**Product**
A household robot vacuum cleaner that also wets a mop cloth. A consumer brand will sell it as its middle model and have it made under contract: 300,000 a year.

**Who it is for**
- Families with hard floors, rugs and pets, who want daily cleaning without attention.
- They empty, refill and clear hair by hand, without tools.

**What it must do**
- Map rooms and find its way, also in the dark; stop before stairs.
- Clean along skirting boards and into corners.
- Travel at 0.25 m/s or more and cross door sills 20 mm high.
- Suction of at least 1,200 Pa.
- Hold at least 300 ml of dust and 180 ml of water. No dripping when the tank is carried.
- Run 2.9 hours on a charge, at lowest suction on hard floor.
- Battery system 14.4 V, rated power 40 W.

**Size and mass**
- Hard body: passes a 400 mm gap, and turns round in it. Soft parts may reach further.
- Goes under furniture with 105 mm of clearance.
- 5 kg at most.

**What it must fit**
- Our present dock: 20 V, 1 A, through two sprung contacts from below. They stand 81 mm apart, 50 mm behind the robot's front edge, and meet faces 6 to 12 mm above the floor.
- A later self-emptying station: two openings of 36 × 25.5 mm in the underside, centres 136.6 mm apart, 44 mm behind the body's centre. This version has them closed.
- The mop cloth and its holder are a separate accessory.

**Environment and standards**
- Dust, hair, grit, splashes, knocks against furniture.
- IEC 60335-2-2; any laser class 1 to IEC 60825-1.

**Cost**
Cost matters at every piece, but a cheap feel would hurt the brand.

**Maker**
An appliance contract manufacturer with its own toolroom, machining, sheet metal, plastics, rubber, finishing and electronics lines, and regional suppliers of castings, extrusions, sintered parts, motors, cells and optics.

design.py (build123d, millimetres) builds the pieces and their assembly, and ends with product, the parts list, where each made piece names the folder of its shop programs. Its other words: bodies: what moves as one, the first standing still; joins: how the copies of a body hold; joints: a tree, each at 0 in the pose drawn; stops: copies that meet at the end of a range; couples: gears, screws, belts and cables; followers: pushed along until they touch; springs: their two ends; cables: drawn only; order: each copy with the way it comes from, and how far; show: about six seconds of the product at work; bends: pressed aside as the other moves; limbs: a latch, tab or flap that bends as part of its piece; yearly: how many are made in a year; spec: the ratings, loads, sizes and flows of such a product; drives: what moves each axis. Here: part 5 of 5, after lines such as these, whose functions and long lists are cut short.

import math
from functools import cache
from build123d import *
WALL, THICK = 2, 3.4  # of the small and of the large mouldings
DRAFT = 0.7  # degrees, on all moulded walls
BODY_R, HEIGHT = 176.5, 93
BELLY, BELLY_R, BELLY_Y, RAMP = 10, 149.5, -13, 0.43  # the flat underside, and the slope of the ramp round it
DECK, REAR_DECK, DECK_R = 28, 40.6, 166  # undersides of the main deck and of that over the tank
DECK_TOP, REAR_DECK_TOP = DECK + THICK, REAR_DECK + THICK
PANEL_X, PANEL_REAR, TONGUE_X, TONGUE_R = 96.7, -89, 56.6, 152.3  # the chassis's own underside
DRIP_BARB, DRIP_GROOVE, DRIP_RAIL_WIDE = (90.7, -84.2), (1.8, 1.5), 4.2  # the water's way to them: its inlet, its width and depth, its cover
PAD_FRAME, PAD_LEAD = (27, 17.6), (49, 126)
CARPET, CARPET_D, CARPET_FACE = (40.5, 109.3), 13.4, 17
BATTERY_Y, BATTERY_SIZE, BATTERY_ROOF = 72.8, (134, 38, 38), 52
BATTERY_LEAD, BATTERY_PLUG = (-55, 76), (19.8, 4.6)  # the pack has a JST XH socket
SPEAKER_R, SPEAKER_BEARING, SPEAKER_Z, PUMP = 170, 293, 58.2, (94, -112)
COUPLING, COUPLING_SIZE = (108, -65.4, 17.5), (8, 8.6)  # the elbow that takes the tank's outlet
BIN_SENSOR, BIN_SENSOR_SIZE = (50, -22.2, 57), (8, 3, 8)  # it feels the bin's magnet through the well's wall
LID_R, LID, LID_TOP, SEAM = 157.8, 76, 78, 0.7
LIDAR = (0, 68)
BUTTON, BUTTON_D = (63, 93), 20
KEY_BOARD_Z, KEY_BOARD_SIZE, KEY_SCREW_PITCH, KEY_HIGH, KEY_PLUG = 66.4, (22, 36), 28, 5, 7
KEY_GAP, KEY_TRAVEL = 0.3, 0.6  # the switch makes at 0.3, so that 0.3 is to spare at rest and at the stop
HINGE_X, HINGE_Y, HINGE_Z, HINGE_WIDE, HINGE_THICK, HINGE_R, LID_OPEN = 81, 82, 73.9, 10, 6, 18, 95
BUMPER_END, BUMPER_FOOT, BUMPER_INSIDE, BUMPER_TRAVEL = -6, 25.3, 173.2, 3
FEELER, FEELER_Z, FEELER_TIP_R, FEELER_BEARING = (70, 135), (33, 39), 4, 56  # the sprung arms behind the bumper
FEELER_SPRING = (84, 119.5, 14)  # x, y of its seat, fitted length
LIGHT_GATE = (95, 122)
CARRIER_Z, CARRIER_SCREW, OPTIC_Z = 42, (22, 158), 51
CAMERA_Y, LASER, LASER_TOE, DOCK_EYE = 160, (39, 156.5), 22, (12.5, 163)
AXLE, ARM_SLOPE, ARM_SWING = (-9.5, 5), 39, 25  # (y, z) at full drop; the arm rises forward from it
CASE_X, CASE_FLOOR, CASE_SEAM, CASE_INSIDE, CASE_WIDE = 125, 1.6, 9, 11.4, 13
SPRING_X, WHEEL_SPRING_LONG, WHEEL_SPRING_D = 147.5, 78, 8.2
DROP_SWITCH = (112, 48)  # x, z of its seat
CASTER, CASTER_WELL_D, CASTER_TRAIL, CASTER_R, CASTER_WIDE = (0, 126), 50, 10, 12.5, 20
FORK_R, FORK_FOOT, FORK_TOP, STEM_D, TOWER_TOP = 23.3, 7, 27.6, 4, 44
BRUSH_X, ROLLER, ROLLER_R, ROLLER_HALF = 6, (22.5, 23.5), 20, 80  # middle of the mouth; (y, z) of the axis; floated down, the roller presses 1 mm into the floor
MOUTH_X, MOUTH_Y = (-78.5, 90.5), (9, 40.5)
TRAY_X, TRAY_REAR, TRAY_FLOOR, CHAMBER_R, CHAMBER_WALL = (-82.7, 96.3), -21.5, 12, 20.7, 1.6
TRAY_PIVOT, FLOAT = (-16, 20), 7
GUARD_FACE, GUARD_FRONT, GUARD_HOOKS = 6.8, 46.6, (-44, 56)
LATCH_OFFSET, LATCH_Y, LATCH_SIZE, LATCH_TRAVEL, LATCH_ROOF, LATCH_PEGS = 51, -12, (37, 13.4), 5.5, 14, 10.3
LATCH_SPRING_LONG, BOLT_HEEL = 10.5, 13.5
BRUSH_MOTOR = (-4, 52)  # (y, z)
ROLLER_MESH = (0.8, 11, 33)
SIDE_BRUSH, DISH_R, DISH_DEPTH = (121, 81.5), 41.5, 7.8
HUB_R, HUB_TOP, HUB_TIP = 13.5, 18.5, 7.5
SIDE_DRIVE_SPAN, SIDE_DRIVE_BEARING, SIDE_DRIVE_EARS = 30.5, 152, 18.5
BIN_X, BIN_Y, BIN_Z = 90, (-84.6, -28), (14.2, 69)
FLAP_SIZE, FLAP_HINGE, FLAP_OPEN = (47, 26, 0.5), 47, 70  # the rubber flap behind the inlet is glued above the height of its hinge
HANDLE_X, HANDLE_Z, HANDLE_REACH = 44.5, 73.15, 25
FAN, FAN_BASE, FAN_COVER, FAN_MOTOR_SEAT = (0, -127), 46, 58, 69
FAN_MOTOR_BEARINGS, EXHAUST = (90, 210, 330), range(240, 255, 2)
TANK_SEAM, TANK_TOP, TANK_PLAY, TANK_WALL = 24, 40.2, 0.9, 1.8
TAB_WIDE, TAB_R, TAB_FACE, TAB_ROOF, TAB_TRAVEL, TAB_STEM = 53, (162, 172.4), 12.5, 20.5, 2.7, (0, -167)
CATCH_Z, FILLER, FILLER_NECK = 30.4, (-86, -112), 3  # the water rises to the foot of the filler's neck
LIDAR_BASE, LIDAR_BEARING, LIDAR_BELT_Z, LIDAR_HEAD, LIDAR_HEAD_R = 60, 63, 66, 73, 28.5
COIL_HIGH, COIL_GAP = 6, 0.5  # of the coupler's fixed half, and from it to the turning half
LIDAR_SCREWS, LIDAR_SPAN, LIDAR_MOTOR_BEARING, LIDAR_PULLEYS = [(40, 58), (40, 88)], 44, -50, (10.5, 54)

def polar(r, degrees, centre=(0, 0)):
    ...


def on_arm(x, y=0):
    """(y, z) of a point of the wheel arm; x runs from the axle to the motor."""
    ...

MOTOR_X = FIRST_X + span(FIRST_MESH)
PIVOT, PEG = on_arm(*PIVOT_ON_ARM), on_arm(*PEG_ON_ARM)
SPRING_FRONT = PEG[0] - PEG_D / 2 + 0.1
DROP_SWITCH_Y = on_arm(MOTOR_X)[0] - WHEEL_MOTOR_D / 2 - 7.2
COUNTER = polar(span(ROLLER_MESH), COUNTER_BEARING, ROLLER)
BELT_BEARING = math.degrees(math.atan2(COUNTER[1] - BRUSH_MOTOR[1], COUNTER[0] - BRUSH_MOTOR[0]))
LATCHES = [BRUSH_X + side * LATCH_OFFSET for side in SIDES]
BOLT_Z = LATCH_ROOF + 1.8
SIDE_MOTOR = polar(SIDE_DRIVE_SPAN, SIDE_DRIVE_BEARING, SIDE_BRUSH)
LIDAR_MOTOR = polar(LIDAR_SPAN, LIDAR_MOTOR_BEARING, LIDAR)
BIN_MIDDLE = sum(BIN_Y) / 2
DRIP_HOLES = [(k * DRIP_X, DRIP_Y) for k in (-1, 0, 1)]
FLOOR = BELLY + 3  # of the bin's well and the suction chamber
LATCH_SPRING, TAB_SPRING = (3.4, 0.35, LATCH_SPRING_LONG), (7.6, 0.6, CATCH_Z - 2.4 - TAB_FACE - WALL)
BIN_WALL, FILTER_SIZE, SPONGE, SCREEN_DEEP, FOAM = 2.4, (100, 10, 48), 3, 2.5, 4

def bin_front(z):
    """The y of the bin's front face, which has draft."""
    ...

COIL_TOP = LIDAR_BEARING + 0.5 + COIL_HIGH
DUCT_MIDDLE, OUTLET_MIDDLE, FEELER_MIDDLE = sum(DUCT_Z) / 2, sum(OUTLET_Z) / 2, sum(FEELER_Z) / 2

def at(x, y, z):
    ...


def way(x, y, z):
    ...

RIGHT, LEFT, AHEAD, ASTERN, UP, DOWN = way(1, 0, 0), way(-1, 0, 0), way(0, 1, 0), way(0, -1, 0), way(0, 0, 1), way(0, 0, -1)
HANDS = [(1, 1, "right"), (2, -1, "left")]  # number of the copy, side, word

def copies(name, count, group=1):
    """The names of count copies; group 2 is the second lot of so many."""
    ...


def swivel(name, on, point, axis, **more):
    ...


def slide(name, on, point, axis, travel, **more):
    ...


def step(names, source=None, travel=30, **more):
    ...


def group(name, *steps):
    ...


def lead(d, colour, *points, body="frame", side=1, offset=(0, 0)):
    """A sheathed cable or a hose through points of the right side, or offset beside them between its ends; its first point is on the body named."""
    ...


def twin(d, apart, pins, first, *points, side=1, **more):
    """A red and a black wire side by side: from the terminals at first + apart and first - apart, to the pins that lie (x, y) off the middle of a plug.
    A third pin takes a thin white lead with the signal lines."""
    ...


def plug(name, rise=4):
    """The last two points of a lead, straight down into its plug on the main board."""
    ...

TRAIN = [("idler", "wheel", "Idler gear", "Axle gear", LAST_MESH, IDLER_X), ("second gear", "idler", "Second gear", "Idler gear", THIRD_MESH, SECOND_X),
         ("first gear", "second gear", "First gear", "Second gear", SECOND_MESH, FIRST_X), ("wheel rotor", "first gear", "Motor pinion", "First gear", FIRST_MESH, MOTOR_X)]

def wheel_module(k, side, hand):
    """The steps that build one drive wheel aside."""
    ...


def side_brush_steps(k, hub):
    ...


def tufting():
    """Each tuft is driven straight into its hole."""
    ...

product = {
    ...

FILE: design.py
    "joints": [
        swivel("brush tray", "frame", (0, *TRAY_PIVOT), LEFT, range=[0, FLOAT], holds_by="load"),
        *[joint for k, side, hand in HANDS for joint in (
            swivel(f"{hand} arm", "frame", (side * CASE_X, *PIVOT), LEFT, range=[0, ARM_SWING]),
            swivel(f"{hand} wheel", f"{hand} arm", (side * CASE_X, *AXLE), LEFT),
            *(swivel(f"{hand} {name}", f"{hand} arm", (side * CASE_X, *on_arm(x)), LEFT) for name, *_, x in TRAIN),
            swivel(f"{hand} side brush", "frame", (side * SIDE_BRUSH[0], SIDE_BRUSH[1], HUB_TOP), way(0, 0, side)),
            slide(f"{hand} latch", "brush tray", (LATCHES[k - 1], LATCH_Y, LATCH_ROOF), way(-side, 0, 0), LATCH_TRAVEL),
            swivel(f"{hand} drop lever", "frame", (side * DROP_SWITCH[0] - 5.4, DROP_SWITCH_Y + 5, DROP_SWITCH[1] + 3), UP, range=[0, 8]),
            swivel(f"{hand} bumper arm", "frame", (side * FEELER[0], FEELER[1], FEELER_MIDDLE), way(0, 0, -side), range=[0, 8]))],
        swivel("caster", "frame", (*CASTER, TOWER_TOP - 5), UP, holds_by="load"), swivel("caster roller", "caster", (CASTER_TRAIL, CASTER[1], CASTER_R), AHEAD),
        swivel("main brush", "brush tray", (BRUSH_X, *ROLLER), LEFT), swivel("counter shaft", "brush tray", (TRAY_X[0], *COUNTER), LEFT),
        swivel("brush rotor", "brush tray", (TRAY_X[0], *BRUSH_MOTOR), LEFT),
        swivel("fan", "frame", (*FAN, FAN_COVER), DOWN), swivel("lidar", "frame", (*LIDAR, LIDAR_BEARING), UP), swivel("lidar motor", "frame", (*LIDAR_MOTOR, LIDAR_BASE), UP),
        slide("bumper", "frame", (0, BODY_R, DECK), ASTERN, BUMPER_TRAVEL),  # a glancing knock also shifts it sideways by BUMPER_SWAY, onto one arm alone
        slide("start button", "frame", (*BUTTON, LID), DOWN, KEY_GAP + KEY_TRAVEL), slide("key plunger", "frame", (*BUTTON, KEY_BOARD_Z + KEY_HIGH), DOWN, KEY_TRAVEL),
        swivel("lid", "frame", (0, HINGE_Y, HINGE_Z), LEFT, range=[0, LID_OPEN], holds_by=["Magnet-1", "Magnet-2"], lifted=True),
        slide("bin", "frame", (0, BIN_MIDDLE, BIN_Z[1]), UP, 65, after={"lid": LID_OPEN}, comes_out=True, lifted=True, holds_by=["Bin gasket-1", "Chassis-1"]),
        swivel("bin handle", "bin", (0, BIN_MIDDLE, HANDLE_Z), RIGHT, range=[0, 180], after={"lid": LID_OPEN}, holds_by=["Bin handle-1", "Handle ring-1"], lifted=True),
        slide("tank", "frame", (0, -TONGUE_R, TANK_SEAM), ASTERN, 90, after={"tank tab": TAB_TRAVEL}, comes_out=True),
        slide("tank tab", "tank", (*TAB_STEM, TAB_ROOF), UP, TAB_TRAVEL),
    ],
    "stops": [
        *[stop for k, side, hand in HANDS for stop in (
            {"joint": f"{hand} arm", "at": 0, "between": [f"{hand.title()} gear lid-1", f"{hand.title()} wheel cover-1"]},
            {"joint": f"{hand} arm", "at": ARM_SWING, "between": [f"{hand.title()} gear case-1", f"{hand.title()} wheel cover-1"]},
            *({"joint": f"{hand} latch", "at": end, "between": [f"{hand.title()} guard latch-1", "Brush guard-1"]} for end in (0, LATCH_TRAVEL)))],
        {"joint": "brush tray", "at": 0, "between": ["Brush tray-1", "Chassis-1"]}, {"joint": "brush tray", "at": FLOAT, "between": ["Brush tray-1", "Bottom cover-1"]},
        *[{"joint": "bumper", "at": end, "between": ["Bumper-1", "Chassis-1"]} for end in (0, BUMPER_TRAVEL)],
        {"joint": "start button", "at": 0, "between": ["Start button-1", "Front panel-1"]}, {"joint": "start button", "at": KEY_GAP + KEY_TRAVEL, "between": ["Start button-1", "Top shell-1"]},
        {"joint": "lid", "at": 0, "between": ["Lid-1", "Top shell-1"]}, {"joint": "lid", "at": LID_OPEN, "between": ["Lid hinge-1", "Front panel-1"]},
        {"joint": "tank tab", "at": 0, "between": ["Tank hook-1", "Tank top-1"]}, {"joint": "tank tab", "at": TAB_TRAVEL, "between": ["Tank tab-1", "Tank base-1"]},
    ],
    "couples": [
        *[{"follows": f"{hand} {name}", "drive": f"{hand} {after}", "ratio": -mesh[2] / mesh[1], "between": [f"{small}-{k}", f"{large}-{k}"]}
          for k, side, hand in HANDS for name, after, small, large, mesh, x in TRAIN],
        {"follows": "counter shaft", "drive": "main brush", "ratio": -ROLLER_MESH[2] / ROLLER_MESH[1], "between": ["Counter pulley-1", "Roller gear-1"]},
        {"follows": "brush rotor", "drive": "counter shaft", "between": ["Motor pulley-1", "Counter pulley-1"], "belt": "Timing belt-1"},
        {"follows": "lidar motor", "drive": "lidar", "between": ["Lidar pulley-1", "Lidar rotor-1"], "belt": "Lidar belt-1"},
    ],
    "followers": [
        *[{"joint": f"{hand} bumper arm", "between": [f"Bumper arm-{k}", "Bumper-1"], "toward": -1} for k, side, hand in HANDS],
        *[{"joint": f"{hand} drop lever", "between": [f"Drop switch lever-{k}", f"Wheel motor-{k}"], "toward": 1} for k, side, hand in HANDS],
        {"joint": "key plunger", "between": ["Key switch plunger-1", "Start button-1"], "toward": -1},
    ],
    "limbs": [{"name": "inlet flap", "of": "Inlet flap-1", "box": [[-FLAP_SIZE[0], -FLAP_SIZE[1], -1], [FLAP_SIZE[0], 0, 2]],
               "at": at(BRUSH_X, bin_front(FLAP_HINGE) - BIN_WALL - FLAP_SIZE[2], FLAP_HINGE), "axis": LEFT, "range": [0, FLAP_OPEN]}],
    "bends": [["Bellows-1", "Chassis-1"], ["Bellows-1", "Top shell-1"]],

    "springs": [
        # Springs are drawn as the room that they take; the wheel springs' eyes go over the arm's peg and the cover's finger
        *[spring for k, side, hand in HANDS for spring in (
            {"copy": f"Wheel spring-{k}", "from": [f"{hand} arm", at(side * SPRING_X, SPRING_FRONT, PEG[1])], "to": ["frame", at(side * SPRING_X, SPRING_FRONT - WHEEL_SPRING_LONG, PEG[1])]},
            {"copy": f"Bumper spring-{k}", "from": ["frame", at(side * FEELER_SPRING[0], FEELER_SPRING[1], FEELER_MIDDLE)],
             "to": [f"{hand} bumper arm", at(side * FEELER_SPRING[0], FEELER_SPRING[1] + FEELER_SPRING[2], FEELER_MIDDLE)]},
            {"copy": f"Latch spring-{k}", "from": [f"{hand} latch", at(LATCHES[k - 1] - side * BOLT_HEEL, LATCH_Y, BOLT_Z + 1.8)],
             "to": ["brush tray", at(LATCHES[k - 1] - side * (BOLT_HEEL + LATCH_SPRING_LONG), LATCH_Y, BOLT_Z + 1.8)]})],
        {"copy": "Tab spring-1", "from": ["tank tab", at(*TAB_STEM, TAB_FACE + WALL)], "to": ["tank", at(*TAB_STEM, TAB_FACE + WALL + TAB_SPRING[2])]},
    ],
    "drives": [
        *[drive for k, side, hand in HANDS for drive in (
            {"joint": f"{hand} wheel", "by": [f"Wheel motor-{k}", f"Wheel motor shaft-{k}"], "rated": 0.15, "peak": 0.6, "speed": 480},
            {"joint": f"{hand} side brush", "by": [f"Side gearmotor-{k}", f"Side gearmotor output-{k}"], "rated": 0.03, "peak": 0.1, "speed": 900})],
        {"joint": "main brush", "by": ["Brush motor-1", "Brush motor shaft-1"], "rated": 0.05, "peak": 0.25, "speed": 6600},
        {"joint": "lidar", "by": ["Lidar motor-1", "Lidar motor shaft-1"], "rated": 0.002, "peak": 0.008, "speed": 1800},
        {"joint": "fan", "by": ["Fan motor-1", "Fan motor rotor-1"], "rated": 0.01, "peak": 0.02, "speed": 90000},
    ],
    # Rails. Dock: 20 V 1 A through the two pads to a self-contained charger (0.85 A, 16.8 V), and through a diode to the 5 V converter.
    # VBAT: 14.4 V from the pack (three 3 A contacts a pole) through an 8 A fuse and a 45 A transistor, whose gate the power switch works.
    # It carries 3.8 A at full suction, and 7.3 A if all motors stall at once.
    # 5 V 1.5 A: step-down converter on VBAT or the dock. 3.3 V 0.3 A: regulator on 5 V. There is no stop button: the drop switches stop the drives.
    # Wheel motors: one bridge each on VBAT, limited to 0.6 A; their Hall encoders and drop switches share the wheel plugs.
    # Main brush: a bridge on VBAT, limited to 2.75 A, and to a third of full speed on hard floor. Side brushes (0.5 A): low-side switches on VBAT. Each has a shunt that shows a jam, and a resettable fuse.
    # Fan: VBAT, speed and tacho lines to its own driver, 1.8 A.
    # Lidar motor and pump: low-side switches on 5 V. Lidar coupler: 5 V and a serial line. Speaker: amplifier on 5 V.
    # Cliff, carpet, wall, bin and bumper sensors, key board, camera, lasers and dock receivers: 3.3 V, each on the plug of its name
    "cables": [
        # A loop in this lead lets the pack come out of its pocket to be unplugged.
        *twin(2, (5, 0, 0), [(5, 0), (-5, 0), (0, 0)], (*BATTERY_LEAD, BATTERY_ROOF + 4.5), (-56, 73, 62), (-58, 62, 62), (-63, 53, 60), (-70, 57, 59.5), (-71, 72, 59.5), (-69, 88, 61), (-61, 98, 66),
              *plug("battery", 1)),
        # Loops in the leads of power switch and key board let the top be held 120 mm off the chassis, to be plugged in.
        *twin(1, (2.5, 0, 0), [(2.25, 0), (-2.25, 0)], (64.5, -2.6, 55), (66, 5, 55.5), (74, 12, 56), (84, 6, 56), (85, -8, 56), (76, -17, 56), (60, -16, 56), (53, -6, 56), (54, 20, 57), (57, 46, 59), (55, 88, 61),
              (51, 98, 64), *plug("switch", 3)),
        *twin(1, (2, 0, 0), [(3, 0), (-1, 0), (1, 0)], (BUTTON[0] + 1, BUTTON[1] + KEY_PLUG, KEY_BOARD_Z - 6), (63.5, 100.3, 57.5), (60, 101.5, 54.6), (55.5, 103.5, 56), (52, 106, 61), (44, 116, 62),
              (30, 127, 60), (0, 134, 58), (-20, 129, 58), (-24, 119, 59), (-10, 112, 60.5), (10, 110, 62), (20, 106, 64), *plug("keys", 3)),
        *twin(0.9, (2, 0, 0), [(-2, 0), (0, 0), (2, 0)], (BIN_SENSOR[0], BIN_SENSOR[1] + 1.5, 58), (49, -8, 56), (48, 24, 55.5), (48, 50, 57.5), (48, 86, 58), (46, 98, 63), (44.5, 105, 64.5), *plug("bin", 3)),
        *twin(1.4, (0, *polar(9.1, BELT_BEARING + 90)), [(-1.25, 0), (1.25, 0)], (-42.4, *BRUSH_MOTOR), (-38, -3, 55.5), (-35, 6, 58), (-37, 20, 59), (-48, 40, 59), (-49, 80, 60), (-45, 95, 64), *plug("brush", 3), body="brush tray"),
        *twin(1.3, (0, 3, 0), [(-3.75, 0), (-1.25, 0), (2.5, 0)], (-18, -127, 69.8), (-26, -124, 66), (-50, -108, 62.4), (-88, -99, 62), (-98.7, -87, 62), (-98.7, -76, 62), (-98.7, 8, 62), (-98.3, 18, 62), (-88, 29, 62), (-70, 42, 62),
             (-66, 50, 66), (-62, 70, 67.5), (-50, 90, 68), (-35, 98, 66), *plug("fan", 3)),
        *twin(0.9, (0, 0, 3), [(-0.75, 0), (0.75, 0)], (*polar(SPEAKER_R - 4.8, SPEAKER_BEARING), SPEAKER_Z), (64, -145, 60), (62.5, -134, 61), (66, -120, 61), (78, -103, 60.5), (94, -95, 60), (98.7, -86, 59), (98.7, -76, 59),
              (98.7, 10, 59), (98.3, 20, 59), (90, 28, 58.5), (70, 38, 57), (56, 52, 57.4), (53, 88, 59), (46, 96, 67), (30, 98.5, 68.5), (0, 99, 68.5), (-11, 101, 67), *plug("speaker", 3)),
        *twin(1, (3, 0, 0), [(-1.5, 0), (1.5, 0)], (PUMP[0], PUMP[1] - 23, 53.5), (94, -139, 56), (94, -138, 60.5), (94, -132, 61.8), (96, -106, 61.8), (98.5, -89, 62), (98.7, -78, 62), (98.7, -20, 62), (97.5, -8, 62), (92, 12, 62), (84, 26, 61), (58, 44, 58), (51, 60, 58), (50, 90, 61), (42, 98, 66), (20, 101, 66),
             *plug("pump", 3)),
        *twin(1, (3, 0, 0), [(-1, 0), (1, 0), (4, 0)], (LIDAR[0], LIDAR[1] - 4, COIL_TOP - COIL_HIGH), (0, 66, 60), (0, 73, 57.8), (0, 81, 57.8), (-1, 90, 57.8), (-1, 95, 58.2), (-2, 98, 62), *plug("lidar", 3)),
        *twin(0.9, (*polar(8, LIDAR_MOTOR_BEARING + 90), 0), [(-3, 0), (-5, 0)], (*LIDAR_MOTOR, 46), (22.2, 39.5, 46), (18.6, 42.4, 46.4), (17.4, 43.4, 49), (17.4, 43.4, 54), (15, 48, 57.6), (12, 56, 57.8), (4, 88, 57.8), (3, 95, 58.2), (0, 98, 62), *plug("lidar", 3)),
        lead(1.6, "white rubber", (*CARPET, CARPET_FACE + 7), (*CARPET, 36), (44, 109, 43.6), (52, 109, 45.4), (74, 109, 45.4), (80.5, 109, 48), (80, 109, 58), (70, 112, 63), (44, 105, 63.5), *plug("carpet", 3)),
        lead(1.6, "white rubber", (151, 56, 47.2), (150, 62, 52), (132, 84, 56), (106, 106, 57), (80, 113, 62.5), (60, 111, 63), *plug("wall", 3)),
        lead(2, "white rubber", (0, CAMERA_Y - 5, 55), (0, 151, 59), (0, 147, 62), *plug("optics", 3)),
        *[cable for k, side, hand in HANDS for cable in (
            lead(3, "yellow rubber", (90.6, *on_arm(MOTOR_X + 17)), (90.4, 68, 64), (89.5, 82, 58), (88, 104, 57), (81, 116, 62), *plug("wheel", 3), body=f"{hand} arm", side=side),
            *twin(0.9, (5.08, 0, 0), [(0, 6), (0, -2)], (DROP_SWITCH[0], DROP_SWITCH_Y - 4.6, 51.2), (112, 26, 60), (110, 36, 68), (104, 70, 66), (104, 98, 60), (84, 114, 63), *plug("wheel", 3), side=side),
            *twin(1, (*polar(8, SIDE_DRIVE_BEARING - 90), 0), [(0, -1), (0, 1)], (*SIDE_MOTOR, DECK + 23.5), (91, 99, 54.5), (84, 107, 55), (72, 111, 62), *plug("side brush", 3), side=side),
            lead(1.6, "grey rubber", (*polar(161.7, -29.3), 23.6), (*polar(161.7, -29.3), 40), (134, -74, 52), (112, -63, 58), (100, -59, 56), (98.7, -52, 56), (98.7, -44, 56), (98.7, 14, 56), (98.3, 23, 56), (93, 31, 54),
                 (82, 38, 50), (78, 60, 48), (78, 90, 50), (80, 106, 53), (78, 122, 63), (70, 126, 64), *plug("cliffs", 3), side=side),
            lead(1.6, "grey rubber", (*polar(157.7, 7.8), 24.8), (*polar(157.7, 7.8), 34), (152, 32, 46), (146, 48, 52), (143, 72, 50), (122, 94, 51), (104, 112, 53), (82, 126, 62), (70, 128, 63),
                 *plug("cliffs", 3), side=side),
            lead(1.6, "grey rubber", (*polar(154.7, 72.3), 28.2), (*polar(154.7, 72.3), 34), (56, 148, 44), (62, 146, 54), (65, 135, 62), *plug("cliffs", 3), side=side),
            lead(1.8, "red rubber", (46, 131.4, 15), (48.5, 128, 22), (*PAD_LEAD, 30), (50, 131, 39), (56, 141, 45.4), (60, 146, 50), (59, 143, 60), (57, 139, 62), *plug("pad", 3), side=side),
            *twin(0.9, (0, 2.5, 0), [(-2, 0), (0, 0), (2, 0)], (LIGHT_GATE[0] - 5.5, LIGHT_GATE[1], 40), (86, 125, 46), (74, 140, 54), (54, 146, 62), (45, 145, 63), *plug("bumper", 3), side=side),
            lead(1.2, "white rubber", (*polar(-7, 90 + LASER_TOE, LASER), OPTIC_Z + 2), (41, 149.5, 58), (34, 149, 61), (12, 147, 62), (4, 145, 62), *plug("optics", 3), side=side),
            lead(1, "white rubber", (*DOCK_EYE, CARRIER_Z + WALL + 7), (12, 160, 57), (8, 150, 62), (3, 146, 62), *plug("optics", 3), side=side))],
        lead(3.2, "clear", (*COUPLING[:2], DECK_TOP + 6), (107.5, -66, 43), (103, -72, 50.5), (100, -82, 52.8), (98.6, -92, 53), (PUMP[0] + 3, PUMP[1] + 13, 53)),
        lead(3.2, "clear", (PUMP[0] - 3, PUMP[1] + 13, 53), (90.8, -94, 53), (90.6, -87, 50.2), (*DRIP_BARB, 43), (*DRIP_BARB, 36), (*DRIP_BARB, FLOOR + 8)),
    ],
    "order": [
        step("Chassis-1"),
        step([*copies("Cliff sensor", 4), *copies("Rear cliff sensor", 2), "Carpet sensor-1", "Water coupling-1"], DOWN), step([*copies("Port blank", 2), "Drip rail-1"], UP, 70),
        *[entry for k, side, hand in HANDS for entry in (
            group(f"{hand} pad", step(f"Pad carrier-{k}"), step(f"Charging pad-{k}", DOWN)), step(f"@{hand} pad", DOWN), step(f"Pad screw-{k}", UP),
            step([f"Side gearmotor-{k}", f"Side gearmotor output-{k}"], DOWN, 50))],
        step(copies("Side gearmotor screw", 4), DOWN),
        group("caster", step("Caster fork-1"), step("Caster stem-1", UP), step("Caster roller-1", DOWN), step("Caster axle-1", AHEAD, 45)),
        step("@caster", DOWN, 45), step("Caster ring-1", LEFT, 8),
        *[entry for k, side, hand in HANDS for entry in (
            *wheel_module(k, side, hand),
            step(f"@{hand} module", UP, 90, turn={"at": at(0, *PIVOT), "axis": LEFT, "angle": ARM_SWING}), step(f"Arm pivot-{k}", path=[way(-side * 31, 0, 0), way(0, 14.3, 0), way(0, 0, 50)]), step(f"Pivot clip-{k}", UP, 8),
            step(f"@{hand} wheel cover", path=[way(0, -0.6, 0), way(0, 0, 60)]))],
        step(copies("Wheel cover screw", 6), UP, 50), step(copies("Wheel spring", 2), UP),
        group("roller", step("Roller core-1"), step(copies("Roller blade", 2), in_place="poured"), *tufting(),
              step("Drive plug-1", LEFT), step("Idle plug-1", RIGHT), step("Idle pin-1", RIGHT), step(["Idle bearing inner-1", "Idle bearing outer-1"], RIGHT), step("Idle cap-1", RIGHT)),
        group("guard", step("Brush guard-1"), step("Guard lip-1", DOWN), step([*copies("Guard wire", 2), *copies("Felt pad", 4)], DOWN)),
        group("brush module", step("Brush tray-1"), step("@roller", DOWN, 40), step("@guard", DOWN), step(["Right guard latch-1", "Left guard latch-1"], DOWN), step(copies("Latch bolt", 2), UP),
              step(copies("Latch screw", 4), UP), step(copies("Latch spring", 2), UP), step("Drive case-1", LEFT), step(copies("Drive case screw", 2), LEFT),
              step(["Drive bearing outer-1", "Drive bearing inner-1"], LEFT), step("Counter pin-1", LEFT), step(["Brush motor-1", "Brush motor shaft-1"], RIGHT, 15),
              step(copies("Brush motor screw", 2), LEFT), step("Roller gear-1", LEFT), step("Motor pulley-1", LEFT), step("Counter pulley-1", LEFT), step("Timing belt-1", LEFT),
              step("Drive cover-1", LEFT), step(copies("Drive cover screw", 3), LEFT)),
        step("@brush module", DOWN, 70), step("Bellows-1", path=[way(0, -20, 0), way(0, 0, 55)]),
        step(["Speaker-1", "Water pump-1", "Wall sensor-1", "Bin sensor-1", *copies("Light gate", 2)], UP, 45),
        group("fan head", step("Fan cover-1"), step(["Fan motor-1", "Fan motor rotor-1"], UP), step(copies("Fan motor screw", 3), UP), step("Impeller-1", DOWN)),
        group("fan", step("Fan housing-1"), step("Fan gasket-1", DOWN), step("@fan head", UP), step(copies("Fan cover screw", 4), UP)),
        step("@fan", UP, 40), step(copies("Fan screw", 4), UP),
        step(copies("Bumper arm", 2), UP, 40), step(copies("Bumper arm washer", 2), UP), step(copies("Bumper arm screw", 2), UP), step(copies("Bumper spring", 2), UP),
        step("Main board-1", UP), step(copies("Board screw", 4), UP),
        group("obstacle module", step("Sensor carrier-1"), step(["Camera-1", *copies("Line laser", 2), *copies("Dock receiver", 2)], UP)),
        step("@obstacle module", UP), step(copies("Carrier screw", 2), UP),
        group("ranger", step("Lidar ranger-1"), step("Lidar head coil-1", DOWN)),
        group("lidar", step("Lidar base-1"), step(["Lidar motor-1", "Lidar motor shaft-1"], DOWN), step(copies("Lidar motor screw", 2), UP), step("Lidar pulley-1", UP),
              step("Lidar coupler-1", UP), step(["Lidar bearing inner-1", "Lidar bearing outer-1"], UP), step("Lidar rotor-1", UP), step("@ranger", UP),
              step(copies("Ranger screw", 2), UP), step("Lidar cap-1", UP), step("Lidar belt-1", in_place="wound")),
        step("@lidar", UP), step(copies("Lidar screw", 4), UP),
        group("bin cover", step("Bin cover-1"), step("Bin handle-1", UP), step(copies("Handle ring", 2), UP), step("Handle pin-1", RIGHT, 15), step("Handle pin-2", LEFT, 15)),
        group("filter", step("Filter-1"), step("Filter gasket-1", ASTERN)),
        group("bin", step("Dust bin-1"), step("Bin gasket-1", ASTERN), step("Bin magnet-1", AHEAD), step("Inlet flap-1", path=[way(0, -6, 0), way(0, 0, 50)]), step("Filter screen-1", UP, 60),
              *(step(name, way(0, *polar(1, 90 + DRAFT)), 60) for name in ("Sponge filter-1", "@filter")), step("@bin cover", UP)), step("@bin", UP, 65),
        group("lid", step("Lid-1"), step(["Magnet-2", *copies("Lid hinge", 2)], DOWN)),
        group("keys", step("Key board-1"), step(["Key switch-1", "Key switch plunger-1"], UP)),
        group("top", step("Top shell-1"), step(["Magnet-1", "Power switch-1"], UP), step("@keys", DOWN), step(copies("Key board screw", 2), DOWN), step("Start button-1", UP),
              step("Turret cover-1", UP), step(copies("Turret screw", 4), DOWN), step("@lid", UP, 40), step("Front panel-1", UP), step(copies("Panel screw", 4), DOWN)),
        step("@top", UP, 45), step(copies("Shell screw", 8), DOWN, 70),
        group("bumper", step("Bumper-1"), step("Bumper window-1", ASTERN), step("Bumper cap-1", UP)),
        step("@bumper", UP, 60), step("Bumper strip-1", DOWN), step(copies("Strip screw", 8), DOWN),
        group("battery", step("Battery-1"), step("Battery plug-1", UP)), step("@battery", DOWN, 50), step("Bottom cover-1", DOWN, 65), step(copies("Cover screw", 8), DOWN),
        step(["Belly plate-1", "Import label-1", "Rating label-1"], DOWN),
        *side_brush_steps(1, "Red brush hub-1"), *side_brush_steps(2, "Green brush hub-1"),
        group("tank", step("Tank base-1"), step("Tank valve-1", path=[way(0, -6, 0), way(0, 0, 20)]), step("Tank top-1", UP), step("Filler plug-1", UP), step("Tab spring-1", DOWN), step("Tank tab-1", DOWN), step("Tank hook-1", UP), step("Tank hook screw-1", UP)),
        step("@tank", ASTERN, 100, aside={name: way(0, 0, TAB_TRAVEL) for name in ("Tank tab-1", "Tank hook-1", "Tank hook screw-1")}),
    ],
    "show": [
        {"move": {"right arm": ARM_SWING, "left arm": ARM_SWING, "brush tray": FLOAT}, "seconds": 1},
        {"move": {"right wheel": 240, "left wheel": 240, "right side brush": 720, "left side brush": 720, "main brush": 1080, "lidar": 720, "fan": 2160, "caster": 90, "caster roller": 540},
         "seconds": 2, "steady": True},
        {"move": {"bumper": BUMPER_TRAVEL}, "seconds": 0.4},
        {"move": {"bumper": 0, "right wheel": 420, "left wheel": 60, "right side brush": 1440, "left side brush": 1440, "main brush": 2160, "lidar": 1440, "fan": 4320, "caster": 0, "caster roller": 1080},
         "seconds": 2, "steady": True},
        {"move": {"right arm": 0, "left arm": 0, "brush tray": 0}, "seconds": 0.8},
    ],
    # Between the two ways of the water, hoses lead it through the pump. The cloth and its plate are accessories
    "spec": {"size": [2 * BODY_R, 2 * BODY_R, None], "grams": 4300, "volts": 14.4, "watts": 40, "run_hours": 2.9,
             "flows": [{"of": "air", "in": at(BRUSH_X + 14, MOUTH_Y[0] + 1, GUARD_FACE + 1), "out": at(*polar(BODY_R - 1.5, EXHAUST[3]), FAN_COVER - 5), "open": {"inlet flap": FLAP_OPEN}},
                       {"of": "water", "in": at(*FILLER, TANK_SEAM), "out": at(*COUPLING[:2], DECK_TOP + 5)},
                       {"of": "water", "in": at(*DRIP_BARB, FLOOR + 7), "out": at(*DRIP_HOLES[0], BELLY + 0.3)}]},
}
